Home lifters and small gyms want to train squats and standing calf raises hard without a spotter and without a bar across the neck. They already own weight plates and have little floor to spare. We want a plate-loaded squat lever machine. The user steps in, takes the load on the shoulders, and can put it down at the top or the bottom of a squat.

The machine must hold its load at standing height while the user steps in or out. It must also catch the load if a squat fails at the bottom. Neither support may depend on the other. Plates must clear floor and frame through the whole stroke, and plates not in use need a place on the machine.

It stands indoors, often in an unheated garage, and sees light daily use. It ships flat, and two people put it together with ordinary hand tools.

| Need | Target or limit |
|---|---|
| Plates carried | 227 kg (500 lb), half on each side |
| User | up to 150 kg |
| Plates to fit | bore 50.4 to 51.5 mm, 450 mm across |
| Room for plates, once secured | at least 220 mm a side |
| Resistance without plates | at most 180 N at the shoulders |
| Shoulder height where a failed squat is caught | at most 1,000 mm above the feet |
| Forefoot height for calf raises | at least 150 mm above the floor |
| Uneven loading | stands with 113 kg on one side, none on the other |
| Size, parked, no plates | 1,700 long, 1,550 wide, 1,800 mm high |
| Mass | at most 100 kg |
| Volume | 1,500 a year |
| Cost ex works | at most 320 euros |

---

**What the load does**

227 kg of plates weigh 2,230 N. Under them stands a user of 150 kg, so whatever he stands on carries about 3,700 N. The frame sees its worst when nobody helps: the full load parked at the top, or left on the bottom support by a tired user.

**A lever, with its pivot behind the upright**

The obvious pivot is on the upright itself. With the pads about 700 mm in front, they would then swing 165 mm fore and aft over the 380 mm between top and bottom supports. I put the pivot 348 mm behind the upright, on a strut. The middle of the pad now lies 1,044 mm from the pivot and the sway falls to about 100 mm. This costs no floor length, because the rear leg already reaches further back.

The plate horns sit at 955 mm, so the shoulders feel 955/1,044, or 0.91, of the plate weight. The horns lie outboard of the arms, with a handle on each side between arm and plates. They are 50 mm tube with a 3 mm wall, 287 mm long: 20 mm less would leave only 205 mm for plates once the collar is on, 15 mm short of the need. Solid horns would add 6.9 kg and about 62 N at the shoulders. My estimate for the empty lever is 160 N, so that would break the 180 N limit.

The lever is a U of 50 x 50 x 3 tube around the user's head, with two rails running back past the upright. Each rail clears the upright by 25.5 mm, so that a finger caught there is not crushed.

**Holding the load at the top**

A support near the horns would carry the least, but its posts would stand where the user does. I use a bar sliding fore and aft through the top of the upright. Pulled forward, it lies under a square striker between the rails, 522 mm from the pivot. The load there is 2,230 x 955/522 = 4.1 kN, plus 0.3 kN for the lever itself: 4.4 kN.

The bar stands out 132 mm from its sleeve to the middle of the striker. At 25 mm diameter that gives 4,400 x 132/1,534 = 380 MPa. S355 would yield, so the bar is 42CrMo4, hardened to a yield of about 1,050 MPa. It slides 150 mm in oiled bronze liners, and a sprung ball clicks into a dimple at either end. The user stands up to lift the lever off, pushes the bar back with one hand, and squats.

**Catching it at the bottom**

A second 25 mm bar crosses the upright lower down, with a rubber bumper under each rail. The rails land with the lever 19.5 degrees below level, 384 mm from the pivot. That bar takes about 5.6 kN, or 2.8 kN a side. The rail's middle is 45 mm outside the sleeve, so bending is about 95 MPa across the hole for its locking screw, and C45 is ample.

The lever needs a stop at the top as well. A standing user raises it 30 degrees at most, but pushed up by hand it would go over centre at about 88 and could fall on someone behind. So a short post of the upright's tube stands on the strut, with a second bar, sleeve and pair of bumpers like those below, and stops the rails at 60 degrees. An empty lever pushed just hard enough to go over still has about 19 J there. If the rubber gives 2.5 mm, the bar takes 15 kN. The rails push it mostly rearward there, in line with the hole for its locking screw, so it sees about 530 MPa beside that hole. C45 yields above 300, so this bar must be of the catch bar's steel, hardened alike. A harder push, or one with plates on, is to be tested.

The axle turns with the lever in two flanged sintered bronze bushes. With equal plates, at most 3.4 kN on two bushes of 25 x 32 mm is 2 MPa, at slow swings. With plates on one horn only, the parked lever also tries to roll, and one bush sees about 9 MPa, at rest. Ball bearings would buy nothing here.

**Standing firm**

The parked horns are 606 mm in front of the upright and the front feet 915 mm, so the plates cannot tip the machine forward. With one horn full and the other empty, the load's centre is 485 mm off the middle. The line between the centres of the front and rear feet passes there at 493 mm, so that is safe too, even before the frame's own weight helps.

The upright is 75 x 75 x 2.5 S355. The parked load bends it with about 1.45 kN·m, which is 115 MPa across the hole for the front brace's bolt. Front, rear and side braces steady it. The bases, side braces and calf block are 2 mm tube; 3 mm box tube goes only into the lever, centre tube, and front and rear braces. Using 3 mm everywhere would add about 10 kg and use up the mass limit.

**Under the feet**

The line from shoulders to feet leans about 14 to 21 degrees through the squat, pushing the feet towards the upright. A level plate would rely on friction alone, so the footplate slopes 25 degrees, toes high, and has a grit facing. It is 3 mm sheet on two 40 x 20 x 2 cross ribs. With the feet 200 mm either side of the middle and right over one rib, that rib sees about 200 MPa, against 355.

For calf raises a separate block stands on the centre tube, its top 176 mm above the floor, with its own legs.

**Making 1,500 a year**

Frame tubes are stock sections, sawn and drilled. All bent ones share a 150 mm radius, three times their 50 mm depth, and holes stay clear of the bends. Saddles, discs, flanges and cheeks are laser-cut from 5 mm plate, and the saddles are folded to an inside radius of 5 mm. Weldments are MIG welded in jigs, then powder coated. The saddles are 76 mm inside for a 75 mm tube, which leaves room for paint; where bolts cross their legs, these draw them shut. Bores that matter are reamed after welding.

Horns and collars are chromed, since plates would scrape paint off. Shoes, bumpers and grips are moulded rubber. Each pad is moulded foam on routed plywood under a sewn vinyl cover. I buy bushes, liners, the ball plunger, T-nuts, tube plugs and all fasteners.

**Putting it together**

The centre tube is bolted to both bases, then the upright goes on over a backing plate. The front and side braces follow, then the stop bar, catch bar, footplate and calf block. The lever is laid over the strut and the axle pushed through and locked. Only then does the top stop bar go in, since it crosses above the rails. Horns, collars and pads come last. Welded spacer tubes let the main joints take 40 N·m without crushing thin walls.

**Check against the brief**

- Plates, 227 kg: missed. By calculation both supports hold it at rest or set down. Neither support is sized for that load dropped from a height. The joint between rails and U is the lever's most stressed place; I estimate 260 MPa at its sharpest corner against 355, to be tested. Merely let go onto a support, the load doubles that to 520 MPa, so the joint must be reinforced and the bottom bumpers thickened, both sized for a failed squat's fall, which the stop bar and upright must stand too; this costs mass and catch height. How far the load falls, and how much of that the rubber can take up, has to be worked out first.
- User, 150 kg: to be tested on footplate and calf block. By calculation the footplate's ribs stay under yield, at about 310 MPa even with the feet at its edges, 285 mm either side of the middle.
- Plate fit: met, with 50 mm horns. On the bottom stop a 450 mm plate is still 968 mm off the floor, higher than any part of the frame near it.
- Room for plates: met. There are 265 mm beyond the bumper, and 225 mm with the collar on.
- Empty resistance: about 160 N as drawn; to be tested with the reinforced joint, which the shoulders lift too.
- Failed squat: missed, though the height is met as drawn. The middle of the pads stops 905 mm above the footplate's low edge, and lower relative to the rest of it; thicker bumpers may raise it by 95 mm at most. Catching a load that is dropped, not lowered, fails by the sum above and is to be tested after that change.
- Forefoot height: met, 176 mm.
- Uneven loading: met.
- Load held at standing height: missed. The catch bar holds it when out to its click, but not when left half way. The middle of the parked pads is 1,285 mm above the footplate's low edge, so most adults must bend their knees to get under; whether one fixed height will do is a question for the buyer, still open.
- Two independent supports: met. Each has its own bar and sleeve, though both rely on the same lever and upright.
- Storage: met, a 225 mm peg on each side brace.
- Size: met, 1,508 x 1,369 x 1,697 mm.
- Mass: 91.5 kg as drawn, 8.5 kg under the limit; to be weighed again with all the changes.
- Flat shipping and assembly with hand tools: met, with bolted weldments, spanners and hex keys.
- Light daily use: not shown. Every parking loads the welds between rails and U afresh, so their fatigue life has to be worked out for the reinforced joint.
- Unheated garage: to be tested. Most steel is powder coated or chromed, but the catch bar, stop bars and bolts are only blackened and need oil.
- Cost and volume: not costed. Plain bushes, stock tube and one main plate thickness serve both, but welding time and jigs for 1,500 a year have to be costed against the 320 euros before release.

Two weak spots remain in the catch. The catch bar must be pulled out to its click: left half way, the load lands on its bend and pushes it back. It also slides easily only while its liners are oily. A spring must therefore drive it out to its click, and a latch hold it back for squats; both are to be tested with dry liners. Their forces over the 150 mm of travel, and their places on the upright, have to be worked out.

The model below has neither spring nor latch yet, nor the changes to lever joint, bottom bumpers and the top stop bar's steel. Release waits for them all.

design.py (build123d, millimetres) builds the pieces and their assembly, and ends with product, the parts list, where each made piece names the folder of its shop programs. Its other words: bodies: what moves as one, the first standing still; joins: how the copies of a body hold; joints: a tree, each at 0 in the pose drawn; after: joints that move first; holds_by: the pair that keeps a setting, or hand, or load; stops: copies that meet at the end of a range; followers: pushed along until they touch; order: each copy with the way it comes from, and how far; show: about six seconds of the product at work; comes_out: pulls right out; carries: the load of its use; yearly: how many are made in a year; spec: the ratings, loads, sizes and flows of such a product. Part 1 of 2:

FILE: design.py
"""Plate-loaded lever squat and calf machine. x runs rearward from the upright, y across, z up."""
from functools import cache
from math import asin, atan2, cos, degrees, dist, radians, sin, tan

from build123d import *


# Stock
WIDE, DEEP, CORNER = 75, 50, 5  # tubes 75 x 50, 50 x 50 and 75 x 75
WALL, POST_WALL, HEAVY_WALL = 2, 2.5, 3  # heavy: lever, centre tube, front and rear brace
PLATE, BEND_R, CHAMFER = 5, 150, 0.5
ROD, ROD_WALL = 25, 2  # bars, pegs and handles
INCH = 25.4
ROD_BORE = INCH  # takes a bar or the axle with play for what welding and hardening move
M12_HOLE, M10_HOLE, WASHER, M10_WASHER = 13.5, 11, 2.5, 2
VENT, SLIP = 8, 0.2  # vent holes, and the play of what is welded into a hole
SPACER_D, SPACER_WALL = 20, 3  # welded in and dressed flush; keeps a screw from crushing a tube
STRETCH = 0.96  # a rubber bore against what it grips

SIDES = (-1, 1)  # right, left
X, Y, Z = Vector(1, 0, 0), Vector(0, 1, 0), Vector(0, 0, 1)
ACROSS, FLIP = Rot(0, 0, 90), Rot(180, 0, 0)

# Base
BASE_Z, FRONT_X = 95, -915
BASE_TOP = BASE_Z + DEEP / 2
FRONT_RUN, REAR_RUN, LEG_RUN = 295, 468, 300  # from the middle to each bend
SIDE_Y = 430  # where the side braces stand
FOOT_BEND, FOOT_TAIL, FOOT_OUT = 60, 30, 140
DISC_D, ANCHOR_OUT = 148, 50
SOLE, SHOE_LIP = 2.5, 2
FOOT_Z = SOLE + PLATE
JOINT_W, JOINT_Y = 160, 55  # front saddle and end plate, and their bolts
END_PLATE_H = DEEP - PLATE  # the beads above and below lie in the steps, clear of flange and backing plate
FRONT_HOLES, REAR_HOLES = {JOINT_Y: M12_HOLE}, {JOINT_Y: SPACER_D + SLIP, SIDE_Y: M12_HOLE}
FLANGE_L, FLANGE_X = 170, 65  # foot of the upright
SADDLE_L, SADDLE_GAP = 85, WIDE + 1  # room for four coats of powder and the bend's scatter; the bolts draw it shut
SADDLE_W, SADDLE_TOP = SADDLE_GAP + 2 * PLATE, BASE_TOP + PLATE
CENTRE_FROM, CENTRE_TO = FRONT_X + SADDLE_W / 2, -WIDE / 2 - PLATE

# Braces
CLASP_L, CLASP_LEG, CLASP_BOLT = 136, 25, 50  # the short-legged saddles on the upright
CLASP_FACE = WIDE / 2 + PLATE
BRACE_RUN = 216.5  # front and rear brace, at 45 degrees
BRACE_L = BRACE_RUN / cos(radians(45))
BRACE_FRONT_X, BRACE_REAR_X = -CLASP_FACE - BRACE_RUN, WIDE / 2 + BRACE_RUN
SIDE_Z, SIDE_KNEE, SIDE_SLOPE = 497, 179, 40
FRONT_CLASP_Z = SIDE_Z - CLASP_L - 1
PEG_ALONG, PEG_L, RING_D, RING_H = 145, 225, 64, 18

# Upright
POST_TOP, PIVOT_X, PIVOT_Z = 1520, 348, 1512
STRUT_ANGLE, STRUT_PAST = 40, 45
STRUT_L = (PIVOT_X - WIDE / 2) / cos(radians(STRUT_ANGLE))
GUSSET_Z = PIVOT_Z - STRUT_L * sin(radians(STRUT_ANGLE)) + WIDE / 2 / cos(radians(STRUT_ANGLE))
GUSSET_H, GUSSET_L, GUSSET_R, GUSSET_EYE, GUSSET_EYE_D = 138, 200, 130, (36, 84), 38
SLEEVE_L, CATCH_SLEEVE_D, STOP_SLEEVE_D = 85, 38, 35  # precision tube, reamed after welding
LINER_D, LINER_L = 1.125 * INCH, INCH  # inch bushes in both ends of the catch sleeve
HOUSING_D, HOUSING_L = 45, 108  # leaves the lever 0.5 of end play a side
BUSH_D, BUSH_L, BUSH_RIM, BUSH_RIM_H = 32, 32, 39, 3.5  # ISO 2795 flanged bush
BUSH_TIGHT = 0.05  # in its reamed seat, which closes its bore by 0.04
STOP_Z, STOP_L, BUMPER_D, BUMPER_L = 1343, 230, 36, 65
TOP_X, TOP_Z, TOP_END = PIVOT_X - 30, PIVOT_Z + 150, PIVOT_Z + 180  # the top stop bar, and the end of its post on the strut

# Lever, from its pivot
PARK = 2  # degrees above level on the catch
RAIL_Y, RAIL_END = 88, 35  # over 25 for a finger between rail and upright
ARM_Y, ARM_END, BOW_X, BOW_TOE = 190, -1150, -708, 11
BOSS_D, BOSS_L = 40, DEEP + 2 * PLATE  # stands out of both walls for a fillet weld each
AXLE_D, AXLE_L, AXLE_END, AXLE_LEAD = ROD - 0.12, 2 * RAIL_Y + BOSS_L, 22, 1.2  # 24.9 with its hard chrome
AXLE_GROOVE_D, AXLE_GROOVE_W = 22, 16  # the locking screws find them however the axle is turned
HORN_X, HORN_D, HORN_WALL, HORN_L = -955, 50, 3, 287  # takes Olympic plates, bore 50.4
STUB_L = 125
STUB_FROM = ARM_Y + DEEP / 2
HORN_FROM = STUB_FROM + STUB_L + 2 * PLATE
HORN_FLANGE_D, HORN_PCD = 98, 76  # bolt circle
LET_IN = 2  # stub and horn enter their flanges and are welded inside the bore, so that no bead lies by the nuts and heads
BUFFER_D, BUFFER_H = 102, 22  # the rubber ring on each horn
COLLAR_D, COLLAR_BORE, COLLAR_L = 63, 50.5, 40
HANDLE_Y, HANDLE_FROM, HANDLE_L = 280, 15, 142
GRIP_D, GRIP_L, RUBBER_END = 32, 115, 4

# Pads, from the inside of the knee
KNEE_X, PAD_BEND = -1162, 65
PAD_PLATE_W, PAD_PLATE_TOP, PAD_PLATE_BACK, PAD_PLATE_R = 100, 230, 158, 1.5 * PLATE
PAD_W, PAD_T, PAD_TOP, PAD_BACK = 120, 75, 236, 174
PAD_EDGE, PAD_NOSE, PAD_CROOK = 18, 22, 25
SEAM_AT, SEAM_R, SEAM_DEEP = 22, 4, 1
PAD_SCREWS, BACK_SCREW = (67, 190), 118  # only snug, 8 N m, for the T-nuts' sake
CLOTH, SEAM_LAP, BOARD, FLAP_TO = 1, 6, 12, 15
COVER_W, COVER_NOTCH = PAD_W - 2 * PAD_EDGE, 3 * CLOTH
PANEL_FROM = COVER_W / 2 - SEAM_LAP
TNUT_D, TNUT_L = 12, 11  # the barrel ends short of the plate, so that the screw clamps the board
TOP_BOARD_FROM, BACK_BOARD_FROM = 6, 15

# Catch
BOW_BACK = -BOW_X - BEND_R - DEEP / 2
STRIKER_W, STRIKER_PROUD = 20, 3  # the square bar between the rails, behind the bow, that lands on the catch
STRIKER_AT = BOW_BACK - STRIKER_W / 2 - STRIKER_W * sin(radians(PARK))
CATCH_Z = PIVOT_Z + STRIKER_AT * sin(radians(PARK)) - (DEEP / 2 + STRIKER_PROUD) * cos(radians(PARK)) - ROD / 2
CATCH_X, CATCH_END, CATCH_R, CATCH_DROP, CATCH_TRAVEL = -243, 62, 28, 142, 150
CATCH_REAR = SLEEVE_L / 2 + 5  # the screws whose heads end its travel
CATCH_FRONT = -CATCH_REAR - CATCH_TRAVEL
DIMPLE_D, DIMPLE_DEEP, DRILL_POINT = 5, 1.4, 118  # one for each end of the travel, in the flank, where bending leaves the bar unstressed
DETENT_D, DETENT_L, DETENT_BALL, DETENT_GAP, DETENT_HOLE = 8, 18, 4.5, 0.4, 10  # ball plunger M8, and the hole it is screwed in through
BALL_Y = ROD / 2 - DIMPLE_DEEP + DETENT_BALL / 2 / sin(radians(DRILL_POINT / 2))

# Footplate and calf block
DECK_X, DECK_Z, DECK_SLOPE = -458, 158, 25
DECK_L, DECK_W, DECK_T, DECK_SKIRT, DECK_LIP, DECK_LIP_BEND = 368, 670, 3, 24, 27, 65
DECK_NOTCH = 2.5 * DECK_T  # bend relief at each corner
RIB_W, RIB_H, RIB_WALL, RIB_AT, RIB_L = 40, 20, 2, (90, 270), 650
CHEEK_FROM, CHEEK_TO, CHEEK_NOSE, CHEEK_EDGE = 30, 340, 28, 31
DECK_BOLTS, SEAT_L, SEAT_T = (76, 168), 50, 12  # along the front brace
SEAT_AT = sum(DECK_BOLTS) / 2
TREAD_T, TREAD_R, MAT_EDGE, TREAD_L, TREAD_GAP = 1.5, 5, 8, 160, 80  # anti-slip sheet faced with 60 grit; the grain is not drawn
CALF_X, CALF_L, CALF_LEG_Y = -530, 404, 170
CALF_THREAD, CALF_DRILL = 20, 26  # depths in the boss that takes the calf block's screw
PLUG_HEAD, PLUG_L = 4, 14  # tube plugs without their ribs
PLUG_DISH_D, PLUG_DISH = 30, 0.6


def polar(point, length, angle):
    return (point[0] + length * cos(radians(angle)), point[1] + length * sin(radians(angle)))


def setback(radius, angle):
    return radius * tan(radians(angle / 2))


def at(point, normal, x=None):
    return Plane(origin=point, x_dir=x, z_dir=normal).location


# Bent tubes: start, heading, then straight, bend, straight ...
FOOT_START = polar((-BEND_R * sin(radians(FOOT_BEND)), BASE_Z - BEND_R * (1 - cos(radians(FOOT_BEND)))), -FOOT_TAIL, FOOT_BEND)
SIDE_RUN = (SIDE_Y - SIDE_KNEE) / cos(radians(SIDE_SLOPE))
SIDE_SETBACKS = setback(BEND_R, SIDE_SLOPE), setback(BEND_R, 90 - SIDE_SLOPE)
SIDE_PATH = (CLASP_FACE, SIDE_Z), 0, [SIDE_KNEE - CLASP_FACE - SIDE_SETBACKS[0], -SIDE_SLOPE, SIDE_RUN - sum(SIDE_SETBACKS), SIDE_SLOPE - 90,
                                      SIDE_Z - SIDE_RUN * sin(radians(SIDE_SLOPE)) - SADDLE_TOP - SIDE_SETBACKS[1]]
BOW_TAPER = (ARM_Y - BEND_R) / sin(radians(BOW_TOE))
ARM_L = BOW_X - BOW_TAPER * cos(radians(BOW_TOE)) - ARM_END
BOW_PATH = (ARM_END, ARM_Y), 0, [ARM_L, -BOW_TOE, BOW_TAPER, 2 * BOW_TOE - 180, BOW_TAPER, -BOW_TOE, ARM_L]
LEG_PATH = (WIDE / 2, BASE_Z), 0, [LEG_RUN - WIDE / 2, -FOOT_BEND, FOOT_TAIL]
CATCH_PATH = (CATCH_X, -CATCH_DROP), 90, [CATCH_DROP - CATCH_R, -90, CATCH_END - CATCH_X - CATCH_R]


def base_path(run):
    return (FOOT_START[0] - run, FOOT_START[1]), FOOT_BEND, [FOOT_TAIL, -FOOT_BEND, 2 * run, -FOOT_BEND, FOOT_TAIL]


# Places
PEG_SEAT = Plane.YZ.location * Pos(polar((SIDE_KNEE, SIDE_Z), PEG_ALONG, -SIDE_SLOPE)) * Rot(0, 0, -SIDE_SLOPE) * Rot(-90, 0, 0) * Pos(0, 0, DEEP / 2)
FRONT_BRACE = Pos(BRACE_FRONT_X, 0, SADDLE_TOP) * Rot(0, -45, 0)
STRUT = Pos(PIVOT_X, 0, PIVOT_Z) * Rot(0, -STRUT_ANGLE, 0)
DECK = Pos(DECK_X, 0, DECK_Z) * Rot(0, -DECK_SLOPE, 0) * Pos(0, 0, -DECK_T)
LEVER = Pos(PIVOT_X, 0, PIVOT_Z) * Rot(0, PARK, 0)
STRIKER = LEVER * Pos(-STRIKER_AT, 0, -DEEP / 2 - STRIKER_PROUD) * Rot(0, -PARK, 0)  # level when parked
PAD_SLANT = Rot(0, 180 - PAD_BEND, 0) * FLIP


def box_tube(w, h, wall):
    with BuildSketch() as section:
        RectangleRounded(w, h, CORNER)
        RectangleRounded(w - 2 * wall, h - 2 * wall, CORNER - wall, mode=Mode.SUBTRACT)
    return section.sketch


def straight(section, start, end):
    """Adds a length of section along x."""
    extrude(Plane.YZ.offset(start) * section, end - start, dir=(1, 0, 0))


def bent(section, plane, path, radius=BEND_R):
    """Adds a length of section, bent in the plane; the section's width lies across the plane."""
    start, heading, moves = path
    with BuildLine() as line:
        piece = PolarLine(start, moves[0], heading)
        for angle, length in zip(moves[1::2], moves[2::2]):
            arc = JernArc(piece @ 1, piece % 1, radius, angle)
            piece = PolarLine(arc @ 1, length, direction=arc % 1)
    sweep(plane * Plane(start, (0, 0, 1), polar((0, 0), 1, heading)).location * section, plane * line.wire())


def folded(plane, corners, thickness, width, inside=None):
    """Adds a strip whose middle runs through the corners, with inside radii of one thickness unless given."""
    with BuildSketch(plane) as side:
        with BuildLine():
            FilletPolyline(*corners, radius=[r + thickness / 2 for r in inside or [thickness] * (len(corners) - 2)])
        trace(line_width=thickness)
    extrude(side.sketch, width / 2, both=True)


def holes(plane, d, points=((0, 0),), depth=None):
    with Locations(plane), Locations(*points):
        Hole(d / 2, depth)


def both(y):
    return [(-y, 0), (y, 0)]


def round_tube(d, wall, length):
    with BuildPart() as tube:
        with BuildSketch():
            Circle(d / 2)
            Circle(d / 2 - wall, mode=Mode.SUBTRACT)
        extrude(amount=length)
    return tube.part


# Base
def make_base(run, bolts):
    with BuildPart() as base:
        bent(box_tube(WIDE, DEEP, WALL), Plane.XZ, base_path(run))
        split(bisect_by=Plane.XY.offset(FOOT_Z))
        for y, d in bolts.items():
            holes(Plane.XZ, d, [(s * y, BASE_Z) for s in SIDES])
    return base.part


def make_front_base():
    return make_base(FRONT_RUN, FRONT_HOLES)


def make_rear_base():
    return make_base(REAR_RUN, REAR_HOLES)


def make_rear_leg():
    with BuildPart() as leg:
        bent(box_tube(WIDE, DEEP, WALL), Plane.XZ, LEG_PATH)
        split(bisect_by=Plane.XY.offset(FOOT_Z))
        holes(Plane.XZ, M12_HOLE, [(BRACE_REAR_X, BASE_Z)])
        holes(Plane.XY, SPACER_D + SLIP, [(FLANGE_X, 0)])
    return leg.part


def make_foot_disc():
    with BuildPart() as disc:
        with BuildSketch():
            Circle(DISC_D / 2)
        extrude(amount=PLATE)
        holes(Plane.XY, M10_HOLE, [(ANCHOR_OUT, 0)])
    return disc.part


def make_shoe():
    r, lip, top = DISC_D / 2, DISC_D / 2 - SHOE_LIP, FOOT_Z + SOLE
    with BuildPart() as shoe:
        with BuildSketch(Plane.XZ) as half:
            Polygon((0, 0), (r + SOLE, 0), (r + SOLE, top), (lip, top), (lip, FOOT_Z), (r, FOOT_Z), (r, SOLE), (0, SOLE), align=None)
            fillet(half.vertices().group_by(Axis.X)[-1], SOLE)
        revolve(axis=Axis.Z)
        holes(Plane.XY, M12_HOLE, [(ANCHOR_OUT, 0)])  # under the disc's anchor hole
    return shoe.part


def make_centre_tube():
    with BuildPart() as tube:
        straight(box_tube(WIDE, DEEP, HEAVY_WALL), CENTRE_FROM, CENTRE_TO)
        holes(Plane.XZ, M12_HOLE, [(BRACE_FRONT_X, 0)])
        holes(Plane.XY, SPACER_D + SLIP, [(-FLANGE_X, 0), (CALF_X, 0)])
    return tube.part


def make_calf_boss():  # welded into both walls of the centre tube and dressed flush
    with BuildPart() as boss:
        Cylinder(SPACER_D / 2, DEEP, align=(Align.CENTER, Align.CENTER, Align.MAX))
        Hole(5, CALF_THREAD)  # M10
        Hole(4.25, CALF_DRILL)
    return boss.part


def channel(length, leg):
    """Adds a saddle along x that lies on z = 0 and reaches down both sides of a 75 mm tube."""
    y, z = (SADDLE_GAP + PLATE) / 2, PLATE / 2
    folded(Plane.YZ, [(-y, -leg), (-y, z), (y, z), (y, -leg)], PLATE, length)


def make_front_saddle():
    with BuildPart() as saddle:
        channel(JOINT_W, DEEP)
        holes(Plane.XZ.shift_origin((0, 0, -DEEP / 2)), M12_HOLE, both(JOINT_Y))
    return saddle.part


def make_brace_saddle():
    with BuildPart() as saddle:
        channel(SADDLE_L, DEEP)
        holes(Plane.XZ, M12_HOLE, [(0, -DEEP / 2)])
        holes(Plane.XY, VENT)
    return saddle.part


def make_calf_saddle():
    with BuildPart() as saddle:
        channel(SADDLE_L, DEEP)
        holes(Plane.XY, M10_HOLE)
    return saddle.part


def make_side_clasp():
    with BuildPart() as clasp:
        channel(CLASP_L, CLASP_LEG)
        holes(Plane.XY, M12_HOLE, both(CLASP_BOLT))
    return clasp.part


def make_front_clasp():
    with BuildPart() as clasp:
        channel(CLASP_L, CLASP_LEG)
        holes(Plane.XY, M12_HOLE, [(CLASP_BOLT, 0)])
    return clasp.part


def bolt_plate(length, width, bolts):
    with BuildPart() as plate:
        with BuildSketch():
            RectangleRounded(length, width, PLATE)
        extrude(amount=PLATE)
        holes(Plane.XY, M12_HOLE, both(bolts))
    return plate.part


def make_end_plate():
    return bolt_plate(JOINT_W, END_PLATE_H, JOINT_Y)


def make_foot_flange():
    return bolt_plate(FLANGE_L, WIDE, FLANGE_X)


def make_backing_plate():
    return bolt_plate(FLANGE_L, WIDE - 2 * CORNER, FLANGE_X)


# Upright
def make_upright():
    with BuildPart() as post:
        extrude(Plane.XY.offset(SADDLE_TOP) * box_tube(WIDE, WIDE, POST_WALL), POST_TOP - SADDLE_TOP)
        holes(Plane.XZ, SPACER_D + SLIP, [(0, SIDE_Z + s * CLASP_BOLT) for s in SIDES])
        holes(Plane.YZ, SPACER_D + SLIP, [(0, FRONT_CLASP_Z + CLASP_BOLT)])
        holes(Plane.XZ, STOP_SLEEVE_D + SLIP, [(0, STOP_Z)])
        holes(Plane.YZ, CATCH_SLEEVE_D + SLIP, [(0, CATCH_Z)])
        holes(Plane.XZ.offset(-WIDE / 2), DETENT_HOLE, [(0, CATCH_Z)], 2 * POST_WALL)
        holes(Plane.YZ.offset(-WIDE / 2), SPACER_D + SLIP, [(0, STOP_Z)], 2 * POST_WALL)
        holes(Plane.YZ.offset(WIDE / 2), VENT, [(0, GUSSET_Z - DEEP)], 2 * POST_WALL)  # into the strut
    return post.part


def make_cap():
    with BuildPart() as cap:
        with BuildSketch():
            RectangleRounded(WIDE, WIDE, CORNER)
        extrude(amount=PLATE)
    return cap.part


def mitre(x, angle):
    """The plane of a saw cut through x, leaning by the angle; its normal points along +x."""
    return Plane((x, 0, 0), z_dir=(cos(radians(angle)), 0, -sin(radians(angle))))


def make_strut():
    with BuildPart() as strut:
        straight(box_tube(WIDE, WIDE, POST_WALL), -STRUT_L - WIDE, STRUT_PAST)
        split(bisect_by=mitre(-STRUT_L, STRUT_ANGLE))
        holes(Plane.XZ, HOUSING_D + SLIP)
        holes(Plane.XY.offset(WIDE / 2), VENT, [(-WIDE / 2, 0)], 2 * POST_WALL)  # into the stop post
    return strut.part


def make_stop_post():
    with BuildPart() as post:
        extrude(Pos(TOP_X, 0, PIVOT_Z - WIDE / 2) * box_tube(WIDE, WIDE, POST_WALL), TOP_END - PIVOT_Z + WIDE / 2)
        split(bisect_by=Plane(STRUT * Pos(0, 0, WIDE / 2)))
        holes(Plane.XZ, STOP_SLEEVE_D + SLIP, [(TOP_X, TOP_Z)])
        holes(Plane.YZ.offset(TOP_X - WIDE / 2), SPACER_D + SLIP, [(0, TOP_Z)], 2 * POST_WALL)
    return post.part


def make_gusset():
    tip = polar((0, 0), GUSSET_L, STRUT_ANGLE)
    heel, toe = (PLATE, GUSSET_H), polar(tip, PLATE, STRUT_ANGLE + 90)
    with BuildPart() as gusset:
        with BuildSketch():
            with BuildLine():
                Polyline(heel, (0, GUSSET_H), (0, 0), tip, toe)
                RadiusArc(toe, heel, GUSSET_R)
            make_face()
        extrude(amount=PLATE)
        holes(Plane.XY, GUSSET_EYE_D, [GUSSET_EYE])
    return gusset.part


def chamfered_tube(d, bore, length):
    with BuildPart() as tube:
        Cylinder(d / 2, length)
        Hole(bore / 2)
        chamfer(tube.edges().filter_by(GeomType.CIRCLE), CHAMFER)
    return tube.part


def make_housing():
    return chamfered_tube(HOUSING_D, BUSH_D, HOUSING_L)


def make_catch_sleeve():
    with BuildPart() as sleeve:
        add(chamfered_tube(CATCH_SLEEVE_D, LINER_D, SLEEVE_L))
        holes(Plane.YZ.offset(CATCH_SLEEVE_D / 2), DETENT_D, depth=CATCH_SLEEVE_D / 2)  # M8
    return sleeve.part


def make_stop_sleeve():
    with BuildPart() as sleeve:
        Cylinder(STOP_SLEEVE_D / 2, SLEEVE_L)
        Hole(ROD_BORE / 2)
        holes(Plane.YZ.offset(-STOP_SLEEVE_D / 2), M10_HOLE, depth=STOP_SLEEVE_D / 2)
    return sleeve.part


def make_spacer():
    return round_tube(SPACER_D, SPACER_WALL, DEEP)


def make_short_spacer():
    return round_tube(SPACER_D, SPACER_WALL, (WIDE - STOP_SLEEVE_D) / 2)


def make_long_spacer():
    return round_tube(SPACER_D, SPACER_WALL, WIDE)


def brace():
    """Adds a tube along x with both ends cut at 45 degrees, the top face longest."""
    straight(box_tube(WIDE, DEEP, HEAVY_WALL), -DEEP, BRACE_L + DEEP)
    split(bisect_by=mitre(0, -45))
    split(bisect_by=mitre(BRACE_L, 45), keep=Keep.BOTTOM)


def make_rear_brace():
    with BuildPart() as tube:
        brace()
    return tube.part


def make_front_brace():
    with BuildPart() as tube:
        brace()
        holes(Plane.XZ, M12_HOLE, [(x, 0) for x in DECK_BOLTS])
        holes(Plane.XY, SPACER_D + SLIP, [(SEAT_AT, 0)])
    return tube.part


@cache
def make_side_brace():
    with BuildPart() as tube:
        bent(box_tube(WIDE, DEEP, WALL), Plane.YZ, SIDE_PATH)
        holes(Plane(PEG_SEAT), ROD + SLIP, depth=DEEP + WALL)  # the peg is welded into both walls
    return tube.part

def make_peg():
    return round_tube(ROD, ROD_WALL, PEG_L + DEEP)


def make_catch_bar():
    with BuildPart() as bar:
        with BuildSketch(mode=Mode.PRIVATE) as section:
            Circle(ROD / 2)
        bent(section.sketch, Plane.XZ, CATCH_PATH, CATCH_R)
        chamfer([end.edge() for end in bar.faces().filter_by(GeomType.PLANE)], CHAMFER)
        holes(Plane.XY, 6, [(CATCH_FRONT, 0), (CATCH_REAR, 0)])  # M6
        with Locations(*[at((x, ROD / 2 - DIMPLE_DEEP, 0), Y) for x in (0, -CATCH_TRAVEL)]):
            Cone(0, DIMPLE_D / 2, DIMPLE_D / 2 / tan(radians(DRILL_POINT / 2)), align=(Align.CENTER, Align.CENTER, Align.MIN), mode=Mode.SUBTRACT)
    return bar.part


def make_stop_bar():
    with BuildPart() as bar:
        Cylinder(ROD / 2, STOP_L)
        holes(Plane.YZ, 10)  # M10
    return bar.part


# Footplate and calf block
def make_footplate():
    t, notch = DECK_T, DECK_NOTCH
    mid, low, side = t / 2, t - DECK_SKIRT, (DECK_W - t) / 2
    with BuildPart() as deck:
        folded(Plane.XZ, [(mid, low), (mid, mid), (DECK_L, mid), polar((DECK_L, mid), DECK_LIP, DECK_LIP_BEND)], t, DECK_W - 2 * notch)
        folded(Plane.YZ.offset(DECK_L / 2), [(-side, low), (-side, mid), (side, mid), (side, low)], t, DECK_L - 2 * notch)
    return deck.part


def make_rib():
    with BuildPart() as rib:
        straight(box_tube(RIB_W, RIB_H, RIB_WALL), -RIB_L / 2, RIB_L / 2)
    return rib.part

def make_cheek():
    bolts = [(DECK.inverse() * FRONT_BRACE * Pos(x, 0, 0)).position for x in DECK_BOLTS]
    low, high = [(p.X, p.Z) for p in bolts]
    with BuildPart() as cheek:
        with BuildSketch() as outline:
            Polygon((CHEEK_FROM, 0), (CHEEK_FROM, -CHEEK_NOSE), polar(low, CHEEK_EDGE, -90 - DECK_SLOPE), polar(high, CHEEK_EDGE, -DECK_SLOPE), (CHEEK_TO, 0), align=None)
            fillet(outline.vertices().sort_by(Axis.Y)[:3], 2 * PLATE)
            with Locations(*[(x, 0) for x in RIB_AT]):
                RectangleRounded(RIB_W + SLIP, 2 * RIB_H + SLIP, CORNER - 1, mode=Mode.SUBTRACT)
        extrude(amount=PLATE)
        holes(Plane.XY, M12_HOLE, [low, high])
    return cheek.part


def make_seat():
    with BuildPart() as seat:
        Box(SEAT_L, SADDLE_GAP, SEAT_T)
        Hole(6)  # M12
    return seat.part


def tread(length, width):
    with BuildPart() as facing:
        with BuildSketch():
            RectangleRounded(length, width, TREAD_R)
        extrude(amount=TREAD_T)
    return facing.part


def make_mat():
    return tread(DECK_L - 2 * MAT_EDGE, DECK_W - 2 * MAT_EDGE)


def make_tread():
    return tread(WIDE - 2 * CORNER, TREAD_L)


def make_calf_bar():
    with BuildPart() as bar:
        straight(box_tube(WIDE, DEEP, WALL), -CALF_L / 2, CALF_L / 2)
        holes(Plane.XY, SPACER_D + SLIP)
    return bar.part


def make_calf_leg():
    with BuildPart() as leg:
        straight(box_tube(WIDE, DEEP, WALL), PLUG_HEAD, SADDLE_TOP)
    return leg.part


# Lever
def make_bow():
    with BuildPart() as bow:
        bent(box_tube(DEEP, DEEP, HEAVY_WALL), Plane.XY, BOW_PATH)
        holes(Plane.XY, M10_HOLE, [(KNEE_X + x, y) for x in PAD_SCREWS for y in (-ARM_Y, ARM_Y)])
    return bow.part


def make_rail(side):
    with BuildPart() as rail:
        straight(box_tube(DEEP, DEEP, HEAVY_WALL), BOW_X, RAIL_END)
        holes(Plane.XY, 2 * BEND_R + DEEP, [(BOW_X, -side * RAIL_Y)])
        holes(Plane.XZ, BOSS_D + SLIP)
        holes(Plane.XY.offset(-DEEP / 2), 10, depth=2 * HEAVY_WALL)  # M10, tapped through wall and boss as one after welding
    return rail.part


def make_left_rail():
    return make_rail(1)


def make_right_rail():
    return make_rail(-1)


def make_boss():
    with BuildPart() as boss:
        add(chamfered_tube(BOSS_D, ROD_BORE, BOSS_L))
        holes(Plane.XZ.offset(BOSS_D / 2), 10, depth=BOSS_D / 2)  # M10
    return boss.part


def make_striker():
    with BuildPart() as striker:
        Box(STRIKER_W, 2 * RAIL_Y - DEEP, STRIKER_W, align=(Align.CENTER, Align.CENTER, Align.MIN))
    return striker.part


def make_axle():
    with BuildPart() as axle:
        for d, length in ((AXLE_D, AXLE_L), (12, AXLE_L + 2 * AXLE_END)):  # M12 ends
            Cylinder(d / 2, length)
            ends = axle.edges().sort_by(Axis.Z)
            chamfer([ends[0], ends[-1]], AXLE_LEAD)
        with BuildSketch(Plane.XZ):
            with Locations(*[(AXLE_GROOVE_D / 2, s * RAIL_Y) for s in SIDES]):
                Rectangle(ROD, AXLE_GROOVE_W, align=(Align.MIN, Align.CENTER))
        revolve(axis=Axis.Z, mode=Mode.SUBTRACT)
    return axle.part


def make_stub():
    with BuildPart() as stub:
        add(round_tube(HORN_D, HORN_WALL, STUB_L + LET_IN))
        holes(Plane.YZ.offset(HORN_D / 2), ROD + SLIP, [(0, HANDLE_Y - STUB_FROM)], HORN_D / 2)
    return stub.part


def make_flange():
    with BuildPart() as flange:
        with BuildSketch():
            Circle(HORN_FLANGE_D / 2)
            Circle((HORN_D + SLIP) / 2, mode=Mode.SUBTRACT)
        extrude(amount=PLATE)
        with PolarLocations(HORN_PCD / 2, 3, 90):
            Hole(M10_HOLE / 2)
    return flange.part


def make_handle():
    return round_tube(ROD, ROD_WALL, HANDLE_L)


def make_horn():
    return round_tube(HORN_D, HORN_WALL, LET_IN + HORN_L)


def make_collar():
    with BuildPart() as collar:
        add(chamfered_tube(COLLAR_D, COLLAR_BORE, COLLAR_L))
        holes(Plane.YZ.offset(COLLAR_D / 2), 6, depth=COLLAR_D / 2)  # M6
    return collar.part


def make_pad_plate():
    knee = (-setback(PLATE / 2, PAD_BEND), PLATE / 2)
    with BuildPart() as plate:
        folded(Plane.XZ, [(PAD_PLATE_TOP, PLATE / 2), knee, polar(knee, PAD_PLATE_BACK - knee[0], 180 + PAD_BEND)], PLATE, PAD_PLATE_W, [PAD_PLATE_R])
        fillet([e for e in plate.edges().filter_by(GeomType.LINE) if abs(e.length - PLATE) < 0.01], PLATE)
        holes(Plane.XY, M10_HOLE, [(x, 0) for x in PAD_SCREWS], 2 * PLATE)
        holes(Plane(PAD_SLANT), M10_HOLE, [(BACK_SCREW, 0)], 2 * PLATE)
    return plate.part


# Pads
def top(along, depth):
    return Vector(along, -depth)


def slant(along, depth):
    return Vector(polar(polar((0, 0), along, 180 + PAD_BEND), depth, PAD_BEND - 90))


def pad_outline(inset, back):
    """The angled pad from the side, smaller by inset on its faces, and starting at the depth back below its plate."""
    t = PAD_T - inset
    knee, crook = top(setback(back, PAD_BEND), back), top(setback(t, PAD_BEND), t)
    noses = [slant(PAD_BACK - inset, t), top(PAD_TOP - inset, t)]
    with BuildSketch(Plane.XZ) as side:
        Polygon(knee, slant(PAD_BACK - inset, back), noses[0], crook, noses[1], top(PAD_TOP - inset, back), align=None)
        for corner, radius in [(knee, max(PAD_PLATE_R + CLOTH - back, 1)), (crook, PAD_CROOK + inset), *[(n, PAD_NOSE - inset) for n in noses]]:
            fillet(side.vertices().sort_by_distance(corner)[0], radius)
    return side.sketch


@cache
def pad_body(inset, back):
    with BuildPart() as body:
        extrude(pad_outline(inset, back), PAD_W / 2 - inset, both=True)
        rims = [e for f in body.faces().filter_by(Plane.XZ) for e in f.edges()]
        fillet([e for e in rims if max(e.center().Z, Plane(PAD_SLANT).z_dir.dot(e.center())) < -back - PLATE], PAD_EDGE - inset)
        turn, crook = [top(setback(depth, PAD_BEND), depth) for depth in (SEAM_AT, PAD_T - inset)]
        with BuildLine(mode=Mode.PRIVATE) as along:  # stitching along the boards and across the mitre
            FilletPolyline(top(PAD_TOP, SEAM_AT), turn, slant(PAD_BACK, SEAM_AT), radius=2 * SEAM_R)
        for seam, depth in ((along.wire(), SEAM_DEEP), (Edge.make_line(turn * 1.08, crook), 0.8 * SEAM_DEEP)):
            for s in SIDES:
                path = Plane.XZ.offset(s * (PAD_W / 2 + SEAM_R - depth)) * seam
                with BuildSketch(Plane(path @ 0, z_dir=path % 0)):
                    Circle(SEAM_R + inset)
                sweep(path=path, mode=Mode.SUBTRACT)
    return body.part


def make_cover():
    """The face panel: a flat strip that laps over both side panels, with a flap at each end that closes the back between their hems."""
    mid = CLOTH / 2
    face = [top(PAD_TOP + mid, PAD_T + mid), top(setback(PAD_T + mid, PAD_BEND), PAD_T + mid), slant(PAD_BACK + mid, PAD_T + mid)]
    radii = [PAD_NOSE, PAD_CROOK - CLOTH, PAD_NOSE]
    with BuildPart() as cover:
        folded(Plane.XZ, [top(PAD_TOP + mid, COVER_NOTCH), *face, slant(PAD_BACK + mid, COVER_NOTCH)], CLOTH, COVER_W, radii)
        for leg, end in ((top, PAD_TOP), (slant, PAD_BACK)):
            folded(Plane.XZ, [leg(FLAP_TO, mid), leg(end + mid, mid), leg(end + mid, COVER_NOTCH)], CLOTH, 2 * PANEL_FROM)
        holes(Plane.XY, M12_HOLE, [(x, 0) for x in PAD_SCREWS], BOARD)
        holes(Plane(PAD_SLANT), M12_HOLE, [(BACK_SCREW, 0)], BOARD)
    return cover.part


def side_panel(side):
    """Wraps one side of the pad, from under the face panel to its hem on the boards."""
    with BuildPart() as panel:
        add(pad_body(0, 0))
        add(pad_body(CLOTH, CLOTH), mode=Mode.SUBTRACT)
        split(bisect_by=Plane(side * PANEL_FROM * Y, z_dir=side * Y))
    return panel.part


def make_left_panel():
    return side_panel(1)


def make_right_panel():
    return side_panel(-1)


@cache
def make_foam():
    with BuildPart() as foam:
        add(pad_body(CLOTH, CLOTH + BOARD))
        extrude(pad_outline(0, CLOTH + BOARD), PANEL_FROM, both=True)
    return foam.part


def board(start, end, screws):
    with BuildPart() as ply:
        with BuildSketch() as outline:
            with Locations((start, 0)):
                Rectangle(end - CLOTH - start, PAD_W - 2 * CLOTH, align=(Align.MIN, Align.CENTER))
            fillet(outline.vertices().group_by(Axis.X)[-1], PAD_EDGE - CLOTH)
        extrude(amount=BOARD)
        holes(Plane.XY, TNUT_D, [(x, 0) for x in screws])
    return ply.part


def make_top_board():
    return board(TOP_BOARD_FROM, PAD_TOP, PAD_SCREWS)


def make_back_board():
    return board(BACK_BOARD_FROM, PAD_BACK, [BACK_SCREW])


# Rubber
def rubber_cap(d, length):
    with BuildPart() as cap:
        with BuildSketch():
            Circle(d / 2)
        extrude(amount=length)
        fillet(cap.edges().sort_by(Axis.Z)[-1], RUBBER_END)
        holes(Plane.XY, ROD * STRETCH, depth=length - RUBBER_END)
    return cap.part


def make_grip():
    return rubber_cap(GRIP_D, GRIP_L)


def make_stop_bumper():
    return rubber_cap(BUMPER_D, BUMPER_L)


def rubber_ring(d, bore, height):
    with BuildPart() as ring:
        with BuildSketch():
            Circle(d / 2)
            Circle(bore * STRETCH / 2, mode=Mode.SUBTRACT)
        extrude(amount=height)
        fillet(ring.faces().sort_by(Axis.Z)[-1].outer_wire().edges(), 2)
        chamfer(ring.faces().sort_by(Axis.Z)[0].inner_wires()[0].edges(), 3)  # lead-in, and room for the peg's weld
    return ring.part


def make_peg_ring():
    return rubber_ring(RING_D, ROD, RING_H)


def make_horn_bumper():
    with BuildPart() as bumper:
        add(rubber_ring(BUFFER_D, HORN_D, BUFFER_H))
        with PolarLocations(HORN_PCD / 2, 3, 90):
            Hole(9)  # takes the screw heads
    return bumper.part


# Bought parts
def hex_bolt(length):
    with BuildPart() as bolt:
        with BuildSketch():
            RegularPolygon(9, 6, major_radius=False)
        extrude(amount=7.5)
        with BuildSketch():
            Circle(6)
        extrude(amount=-length)
    return bolt.part


def lock_nut(d, flats, body, height):
    with BuildPart() as nut:
        with BuildSketch():
            RegularPolygon(flats / 2, 6, major_radius=False)
        extrude(amount=body)
        with BuildSketch():
            Circle(flats / 2 - 0.6)
        extrude(amount=height)
        Hole(d / 2)
    return nut.part


def socket_screw(d, length, head, height, key, dome):
    with BuildPart() as screw:
        with BuildSketch():
            Circle(head / 2)
        extrude(amount=height)
        fillet(screw.edges().sort_by(Axis.Z)[-1], dome)
        with BuildSketch(Plane.XY.offset(height)):
            RegularPolygon(key / 2, 6, major_radius=False)
        extrude(amount=-height / 2, mode=Mode.SUBTRACT)
        with BuildSketch():
            Circle(d / 2)
        extrude(amount=-length)
    return screw.part


def button_screw(length):
    return socket_screw(10, length, 17.5, 5.5, 6, 4.7)


def wing_screw():
    with BuildPart() as screw:
        with BuildSketch(Plane.XZ):
            with Locations((0, 10)):
                SlotOverall(32, 12)
        extrude(amount=2, both=True)
        with BuildSketch():
            Circle(6.5)
        extrude(amount=8)
        with BuildSketch():
            Circle(3)
        extrude(amount=-10)
    return screw.part


def ball_plunger():
    with BuildPart() as body:
        with BuildSketch():
            Circle(DETENT_D / 2)
        extrude(amount=DETENT_L)
        Hole(DETENT_BALL / 2 + 0.05, DETENT_L / 2)
        with BuildSketch(Plane.XY.offset(DETENT_L)):
            RegularPolygon(2, 6, major_radius=False)
        extrude(amount=-3, mode=Mode.SUBTRACT)
    return body.part


def flanged(d, bore, length, rim, rim_h):
    """A bush or T-nut, its rim on z = 0; without prongs"""
    with BuildPart() as part:
        with BuildSketch():
            Circle(rim / 2)
        extrude(amount=rim_h)
        with BuildSketch():
            Circle(d / 2)
        extrude(amount=-length)
        Hole(bore / 2)
    return part.part


def plug(w, h, corner, wall, dish=0):
    with BuildPart() as part:
        for amount, inset, mode in ((PLUG_HEAD, 0, Mode.ADD), (-PLUG_L, wall - 0.02, Mode.ADD), (-PLUG_L, wall + 1.5, Mode.SUBTRACT)):
            with BuildSketch():
                if corner:
                    RectangleRounded(w - 2 * inset, h - 2 * inset, corner - inset)
                else:
                    Circle(w / 2 - inset)
            extrude(amount=amount, mode=mode)
        fillet(part.edges().group_by(Axis.Z)[-1], 2)
        if dish:
            holes(Plane.XY.offset(PLUG_HEAD), dish, depth=PLUG_DISH)
    return part.part


# Where the copies lie
FEET = [Pos(x, 0) * Rot(0, 0, turn) * Pos(run + FOOT_OUT, 0) for x, run, turn in
        [(FRONT_X, FRONT_RUN, -90), (FRONT_X, FRONT_RUN, 90), (0, REAR_RUN, -90), (0, REAR_RUN, 90), (0, LEG_RUN, 0)]]
SIDE_BRACES = [Rot(0, 0, 180), Location()]
STUBS = [LEVER * at((HORN_X, s * STUB_FROM, 0), s * Y, -s * X) for s in SIDES]  # z outward, y up
HORNS = [stub * Pos(0, 0, HORN_FROM - STUB_FROM) for stub in STUBS]
COLLARS = [LEVER * at((HORN_X, s * (HORN_FROM + BUFFER_H + COLLAR_L / 2), 0), s * Y, -X) for s in SIDES]
COLLAR_SCREWS = [collar * at((HORN_D / 2 + 10, 0, 0), X, Z) for collar in COLLARS]
HORN_SCREWS = [horn * spot for horn in HORNS for spot in PolarLocations(HORN_PCD / 2, 3, 90)]
HANDLES = [LEVER * at((HORN_X + HANDLE_FROM, s * HANDLE_Y, 0), X) for s in SIDES]
PADS = [LEVER * Pos(KNEE_X, s * ARM_Y, -DEEP / 2 - PLATE) for s in SIDES]
TOP_SCREWS = [pad * Pos(x, 0) for pad in PADS for x in PAD_SCREWS]
BACK_SCREWS = [pad * PAD_SLANT * Pos(BACK_SCREW, 0) for pad in PADS]
# Through bolts: the face under the head's washer, and the grip. They take 40 N m through a spacer, and 20 N m through bare tube
BOLTS = [*[(at((FRONT_X - SADDLE_W / 2, s * JOINT_Y, BASE_Z), -X), SADDLE_W) for s in SIDES],
         *[(at((CENTRE_TO, s * JOINT_Y, BASE_Z), -X), WIDE + PLATE) for s in SIDES],
         (at((BRACE_REAR_X, -SADDLE_W / 2, BASE_Z), -Y), SADDLE_W),
         (at((BRACE_FRONT_X, -SADDLE_W / 2, BASE_Z), -Y), SADDLE_W),
         (at((-CLASP_FACE, 0, FRONT_CLASP_Z + CLASP_BOLT), -X), WIDE + PLATE),
         *[(at((0, -CLASP_FACE, SIDE_Z + s * CLASP_BOLT), -Y), 2 * CLASP_FACE) for s in SIDES],
         *[(at((-SADDLE_W / 2, s * SIDE_Y, BASE_Z), -X), SADDLE_W) for s in SIDES],
         *[(FRONT_BRACE * at((x, -SADDLE_W / 2, 0), -Y), SADDLE_W) for x in DECK_BOLTS],
         *[(Pos(s * FLANGE_X, 0, SADDLE_TOP), DEEP + 2 * PLATE) for s in SIDES]]
SEAT_BOLT = FRONT_BRACE * Pos(SEAT_AT, 0, -DEEP / 2) * FLIP
AXLE_ENDS = [LEVER * at((0, s * AXLE_L / 2, 0), s * Y) for s in SIDES]
DROP = PARK + degrees(atan2(PIVOT_Z - STOP_Z, PIVOT_X) - asin((DEEP + BUMPER_D) / 2 / dist((0, STOP_Z), (PIVOT_X, PIVOT_Z))))
RISE = degrees(atan2(TOP_Z - PIVOT_Z, PIVOT_X - TOP_X) - asin((DEEP + BUMPER_D) / 2 / dist((TOP_X, TOP_Z), (PIVOT_X, PIVOT_Z)))) - PARK  # a user lifts it by 30 at most

if __name__ == "__main__":
    disc, shoe, saddle, cap, flange, grip = make_foot_disc(), make_shoe(), make_brace_saddle(), make_cap(), make_flange(), make_grip()
    washer, nut, long_bolt = round_tube(24, 5.5, WASHER), lock_nut(12, 18, 10.8, 14.4), hex_bolt(110)
    square_plug, oblong_plug = plug(DEEP, DEEP, CORNER, HEAVY_WALL), plug(WIDE, DEEP, CORNER, WALL)
    assembly = Compound(children=[
        Pos(FRONT_X, 0, 0) * ACROSS * make_front_base(),  # Front base-1
        ACROSS * make_rear_base(),  # Rear base-1
        Location() * make_rear_leg(),  # Rear leg-1
        *[foot * Pos(0, 0, SOLE) * disc for foot in FEET],  # Foot disc
        *[foot * shoe for foot in FEET],  # Shoe
        Pos(0, 0, BASE_Z) * make_centre_tube(),  # Centre tube-1
        Pos(FRONT_X, 0, BASE_TOP) * ACROSS * make_front_saddle(),  # Front saddle-1
        at((CENTRE_TO, 0, BASE_Z), X, Y) * make_end_plate(),  # End plate-1
        Pos(CALF_X, 0, BASE_TOP) * make_calf_boss(),  # Calf boss-1
        Location() * make_upright(),  # Upright-1
        Pos(0, 0, BASE_TOP) * make_foot_flange(),  # Foot flange-1
        Pos(0, 0, BASE_TOP - DEEP - PLATE) * make_backing_plate(),  # Backing plate-1
        STRUT * make_strut(),  # Strut-1
        Location() * make_stop_post(),  # Stop post-1
        *[place * cap for place in (Pos(0, 0, POST_TOP), STRUT * at((STRUT_PAST, 0, 0), X, Y), Pos(TOP_X, 0, TOP_END))],  # Cap
        at((WIDE / 2, PLATE / 2, GUSSET_Z), -Y, X) * make_gusset(),  # Gusset-1
        at((PIVOT_X, 0, PIVOT_Z), Y) * make_housing(),  # Housing-1

        *[at((PIVOT_X, s * HOUSING_L / 2, PIVOT_Z), s * Y) * flanged(BUSH_D + BUSH_TIGHT, ROD, BUSH_L - BUSH_RIM_H, BUSH_RIM, BUSH_RIM_H) for s in SIDES],  # Bush
        at((0, 0, CATCH_Z), X, Y) * make_catch_sleeve(),  # Catch sleeve-1
        *[at((s * SLEEVE_L / 2, 0, CATCH_Z), -s * X) * round_tube(LINER_D + BUSH_TIGHT, (LINER_D + BUSH_TIGHT - ROD_BORE) / 2, LINER_L) for s in SIDES],  # Liner
        at((0, ROD / 2 + DETENT_GAP, CATCH_Z), Y) * ball_plunger(),  # Detent-1
        Pos(0, BALL_Y, CATCH_Z) * Sphere(DETENT_BALL / 2),  # Detent ball-1
        at((0, 0, STOP_Z), Y, X) * make_stop_sleeve(),  # Stop sleeve-1
        at((TOP_X, 0, TOP_Z), Y, X) * make_stop_sleeve(),  # Stop sleeve-2
        at((-WIDE / 2, 0, STOP_Z), X) * make_short_spacer(),  # Short spacer-1
        at((TOP_X - WIDE / 2, 0, TOP_Z), X) * make_short_spacer(),  # Short spacer-2
        *[place * make_spacer() for place in (SEAT_BOLT * FLIP, Pos(CALF_X, 0, SADDLE_TOP))],  # Spacer
        *[Pos(s * FLANGE_X, 0, BASE_TOP - DEEP) * make_spacer() for s in SIDES],  # Spacer
        *[at((-WIDE / 2, s * JOINT_Y, BASE_Z), X) * make_long_spacer() for s in SIDES],  # Long spacer
        at((-WIDE / 2, 0, FRONT_CLASP_Z + CLASP_BOLT), X) * make_long_spacer(),  # Long spacer-3
        *[at((0, -WIDE / 2, SIDE_Z + s * CLASP_BOLT), Y) * make_long_spacer() for s in SIDES],  # Long spacer
        Pos(BRACE_REAR_X, 0, SADDLE_TOP) * Rot(0, 0, 180) * Rot(0, -45, 0) * make_rear_brace(),  # Rear brace-1
        FRONT_BRACE * make_front_brace(),  # Front brace-1

        at((-WIDE / 2, 0, FRONT_CLASP_Z), -X, Z) * make_front_clasp(),  # Front clasp-1
        *[Pos(x, 0, BASE_TOP) * saddle for x in (BRACE_REAR_X, BRACE_FRONT_X)],  # Brace saddle
        *[Pos(0, s * SIDE_Y, BASE_TOP) * ACROSS * saddle for s in SIDES],  # Brace saddle
        *[side * make_side_brace() for side in SIDE_BRACES],  # Side brace
        *[at((0, s * WIDE / 2, SIDE_Z), s * Y, Z) * make_side_clasp() for s in SIDES],  # Side clasp
        *[side * PEG_SEAT * Pos(0, 0, -DEEP) * make_peg() for side in SIDE_BRACES],  # Peg
        *[side * PEG_SEAT * make_peg_ring() for side in SIDE_BRACES],  # Peg ring
        *[side * PEG_SEAT * Pos(0, 0, PEG_L) * plug(ROD, ROD, 0, ROD_WALL) for side in SIDE_BRACES],  # Peg plug
        at((0, 0, STOP_Z), Y, X) * make_stop_bar(),  # Stop bar-1
        at((TOP_X, 0, TOP_Z), Y, X) * make_stop_bar(),  # Stop bar-2
        at((-WIDE / 2, 0, STOP_Z), -X) * button_screw(40),  # Stop screw-1
        at((TOP_X - WIDE / 2, 0, TOP_Z), -X) * button_screw(40),  # Stop screw-2
        *[at((0, s * (STOP_L / 2 + RUBBER_END - BUMPER_L), STOP_Z), s * Y) * make_stop_bumper() for s in SIDES],  # Stop bumper
        *[at((TOP_X, s * (STOP_L / 2 + RUBBER_END - BUMPER_L), TOP_Z), s * Y) * make_stop_bumper() for s in SIDES],  # Stop bumper
        Pos(0, 0, CATCH_Z) * make_catch_bar(),  # Catch bar-1
        *[at((x, 0, CATCH_Z + s * ROD / 2), s * Z) * socket_screw(6, 10, 10, 6, 5, 0.6) for x, s in zip((CATCH_FRONT, CATCH_REAR), SIDES)],  # Catch screw
        *[handle * Pos(0, 0, HANDLE_L + RUBBER_END - GRIP_L) * grip for handle in HANDLES],  # Grip
        at((CATCH_X, 0, CATCH_Z - CATCH_DROP - RUBBER_END + GRIP_L), -Z) * grip,  # Grip-3
        DECK * make_footplate(),  # Footplate-1
        DECK * Pos(DECK_L / 2, 0, DECK_T) * make_mat(),  # Mat-1
        *[DECK * Pos(x, 0, -RIB_H / 2) * ACROSS * make_rib() for x in RIB_AT],  # Rib
        *[DECK * at((0, y, 0), -Y, X) * make_cheek() for y in (-SADDLE_GAP / 2, SADDLE_W / 2)],  # Cheek
        FRONT_BRACE * Pos(SEAT_AT, 0, (DEEP + SEAT_T) / 2) * make_seat(),  # Seat-1
        SEAT_BOLT * Pos(0, 0, WASHER) * hex_bolt(65),  # Seat bolt-1
        Pos(CALF_X, 0, BASE_TOP) * make_calf_saddle(),  # Calf saddle-1
        Pos(CALF_X, 0, SADDLE_TOP + DEEP / 2) * ACROSS * make_calf_bar(),  # Calf bar-1
        *[Pos(CALF_X, s * CALF_LEG_Y, 0) * ACROSS * Rot(0, -90, 0) * make_calf_leg() for s in SIDES],  # Calf leg
        *[Pos(CALF_X, s * (TREAD_GAP + TREAD_L) / 2, SADDLE_TOP + DEEP) * make_tread() for s in SIDES],  # Tread
        *[at((CALF_X, s * CALF_L / 2, SADDLE_TOP + DEEP / 2), s * Y, X) * oblong_plug for s in SIDES],  # Oblong plug
        *[at((CALF_X, s * CALF_LEG_Y, PLUG_HEAD), -Z, X) * oblong_plug for s in SIDES],  # Oblong plug
        Pos(CALF_X, 0, SADDLE_TOP + DEEP) * round_tube(20, 4.75, M10_WASHER),  # Calf washer-1
        *[place * Pos(0, 0, PLATE + DEEP) * button_screw(70) for place in (*TOP_SCREWS, Pos(CALF_X, 0, BASE_TOP + M10_WASHER))],  # Long screw
        LEVER * make_bow(),  # Bow-1
        LEVER * Pos(0, -RAIL_Y) * make_right_rail(),  # Right rail-1
        LEVER * Pos(0, RAIL_Y) * make_left_rail(),  # Left rail-1
        *[LEVER * at((0, s * RAIL_Y, 0), -Y, X) * make_boss() for s in SIDES],  # Boss
        STRIKER * make_striker(),  # Striker-1
        LEVER * at((0, 0, 0), -Y, X) * make_axle(),  # Axle-1
        *[end * round_tube(37, 12, 3) for end in AXLE_ENDS],  # Axle washer
        *[LEVER * at((0, s * RAIL_Y, -AXLE_GROOVE_D / 2 - 16), -Z) * button_screw(16) for s in SIDES],  # Axle screw
        *[LEVER * at((x, s * y, 0), way, Y) * square_plug for x, y, way in ((ARM_END, ARM_Y, -X), (RAIL_END, RAIL_Y, X)) for s in SIDES],  # Square plug
        *[LEVER * at((HORN_X, s * STUB_FROM, 0), s * Y, X) * make_stub() for s in SIDES],  # Stub
        *[stub * Pos(0, 0, STUB_L) * flange for stub in STUBS],  # Stub flange
        *[handle * make_handle() for handle in HANDLES],  # Handle
        *[horn * Pos(0, 0, -PLATE) * flange for horn in HORNS],  # Horn flange
        *[horn * Pos(0, 0, -LET_IN) * make_horn() for horn in HORNS],  # Horn
        *[horn * Pos(0, 0, HORN_L) * plug(HORN_D, HORN_D, 0, HORN_WALL, PLUG_DISH_D) for horn in HORNS],  # Horn plug
        *[horn * make_horn_bumper() for horn in HORNS],  # Horn bumper
        *[place * button_screw(25) for place in HORN_SCREWS],  # Horn screw
        *[place * Pos(0, 0, -2 * PLATE) * FLIP * ACROSS * lock_nut(10, 16, 8.4, 11.4) for place in HORN_SCREWS],  # Horn nut
        *[collar * make_collar() for collar in COLLARS],  # Collar
        *[place * wing_screw() for place in COLLAR_SCREWS],  # Wing screw
        *[pad * make_pad_plate() for pad in PADS],  # Pad plate
        *[pad * Pos(0, 0, -CLOTH - BOARD) * make_top_board() for pad in PADS],  # Top board
        *[pad * PAD_SLANT * Pos(0, 0, -CLOTH - BOARD) * make_back_board() for pad in PADS],  # Back board
        *[place * Pos(0, 0, -CLOTH - BOARD) * FLIP * flanged(TNUT_D, 10, TNUT_L, 25, 1.5) for place in TOP_SCREWS + BACK_SCREWS],  # T-nut
        *[pad * make_foam() for pad in PADS],  # Foam
        *[pad * make_cover() for pad in PADS],  # Cover
        *[pad * make_left_panel() for pad in PADS],  # Left panel
        *[pad * make_right_panel() for pad in PADS],  # Right panel
        *[place * Pos(0, 0, PLATE) * button_screw(20) for place in BACK_SCREWS],  # Back screw
        *[seat * Pos(0, 0, WASHER) * long_bolt for seat, _ in BOLTS[:-2]],  # Frame bolt
        *[seat * Pos(0, 0, WASHER) * hex_bolt(90) for seat, _ in BOLTS[-2:]],  # Foot bolt
        *[seat * Pos(0, 0, z) * washer for seat, length in BOLTS for z in (0, -length - WASHER)],  # Washer
        SEAT_BOLT * washer,  # Washer-31
        *[seat * Pos(0, 0, -length - WASHER) * FLIP * nut for seat, length in BOLTS],  # Nut
        *[end * Pos(0, 0, 3) * nut for end in AXLE_ENDS],  # Nut
    ])


def made(name, material="mild steel S235", finish="black paint", **more):
    return {name: {"folder": name.lower().replace(" ", "_"), "material": material, "finish": finish, **more}}


def thread(d, pitch, start, end, male=False):
    return {"male": male, "d": d, "pitch": pitch, "from": [0, 0, start], "to": [0, 0, end]}


def copies(name, *numbers):
    return [f"{name}-{n}" for n in numbers]


def put(names, way, travel=150):
    """One step; way is a direction, or a place whose z axis is meant."""
    way = Plane(way).z_dir if isinstance(way, Location) else way
    return {"put": names.split(", "), "from": way, "travel": travel}


def group(name, first, *steps):
    return {"group": name, "steps": [{"put": first.split(", ")}, *steps]}


def bolted(*numbers):
    """The steps that fit through bolts with their washers and nuts."""
    steps = []
    for n in numbers:
        seat = BOLTS[n - 1][0]
        bolt = f"Frame bolt-{n}" if n < 14 else f"Foot bolt-{n - 13}"
        steps += [put(f"Washer-{2 * n - 1}", seat, 10), put(bolt, seat, 115), put(f"Washer-{2 * n}", seat * FLIP, 30), put(f"Nut-{n}", seat * FLIP, 30)]
    return steps


BLACK_STEEL = "blackened steel"
PIECES = {}
for name in ("Front base, Rear base, Rear leg, Centre tube, Upright, Strut, Stop post, Rear brace, Front brace, Side brace, Rib, Calf bar, Calf leg, "
             "Bow, Right rail, Left rail, Striker, Peg, Footplate, Foot flange, Stub flange, Pad plate").split(", "):
    PIECES |= made(name, "structural steel S355")
for name in ("Foot disc, Front saddle, End plate, Backing plate, Cap, Gusset, Housing, Catch sleeve, Stop sleeve, Spacer, Short spacer, "
             "Long spacer, Front clasp, Brace saddle, Side clasp, Cheek, Seat, Calf saddle, Calf boss, Boss, Stub, Handle").split(", "):
    PIECES |= made(name)
for name in ("Shoe", "Peg ring", "Stop bumper", "Horn bumper", "Grip", "Mat", "Tread"):
    PIECES |= made(name, "rubber", "black rubber")
PIECES |= made("Horn", finish="chrome") | made("Horn flange", "structural steel S355", "chrome") | made("Collar", finish="chrome")
PIECES |= made("Stop bar", "steel C45", BLACK_STEEL) | made("Axle", "steel C45", "chrome") | made("Catch bar", "alloy steel 42CrMo4", BLACK_STEEL)
PIECES |= made("Top board", "plywood", "plywood") | made("Back board", "plywood", "plywood") | made("Foam", "foam", "grey foam")
for name in ("Cover", "Left panel", "Right panel"):
    PIECES |= made(name, "fabric", "black plastic")  # vinyl-coated stretch cloth; the side panels are shaped on a form instead of the foam
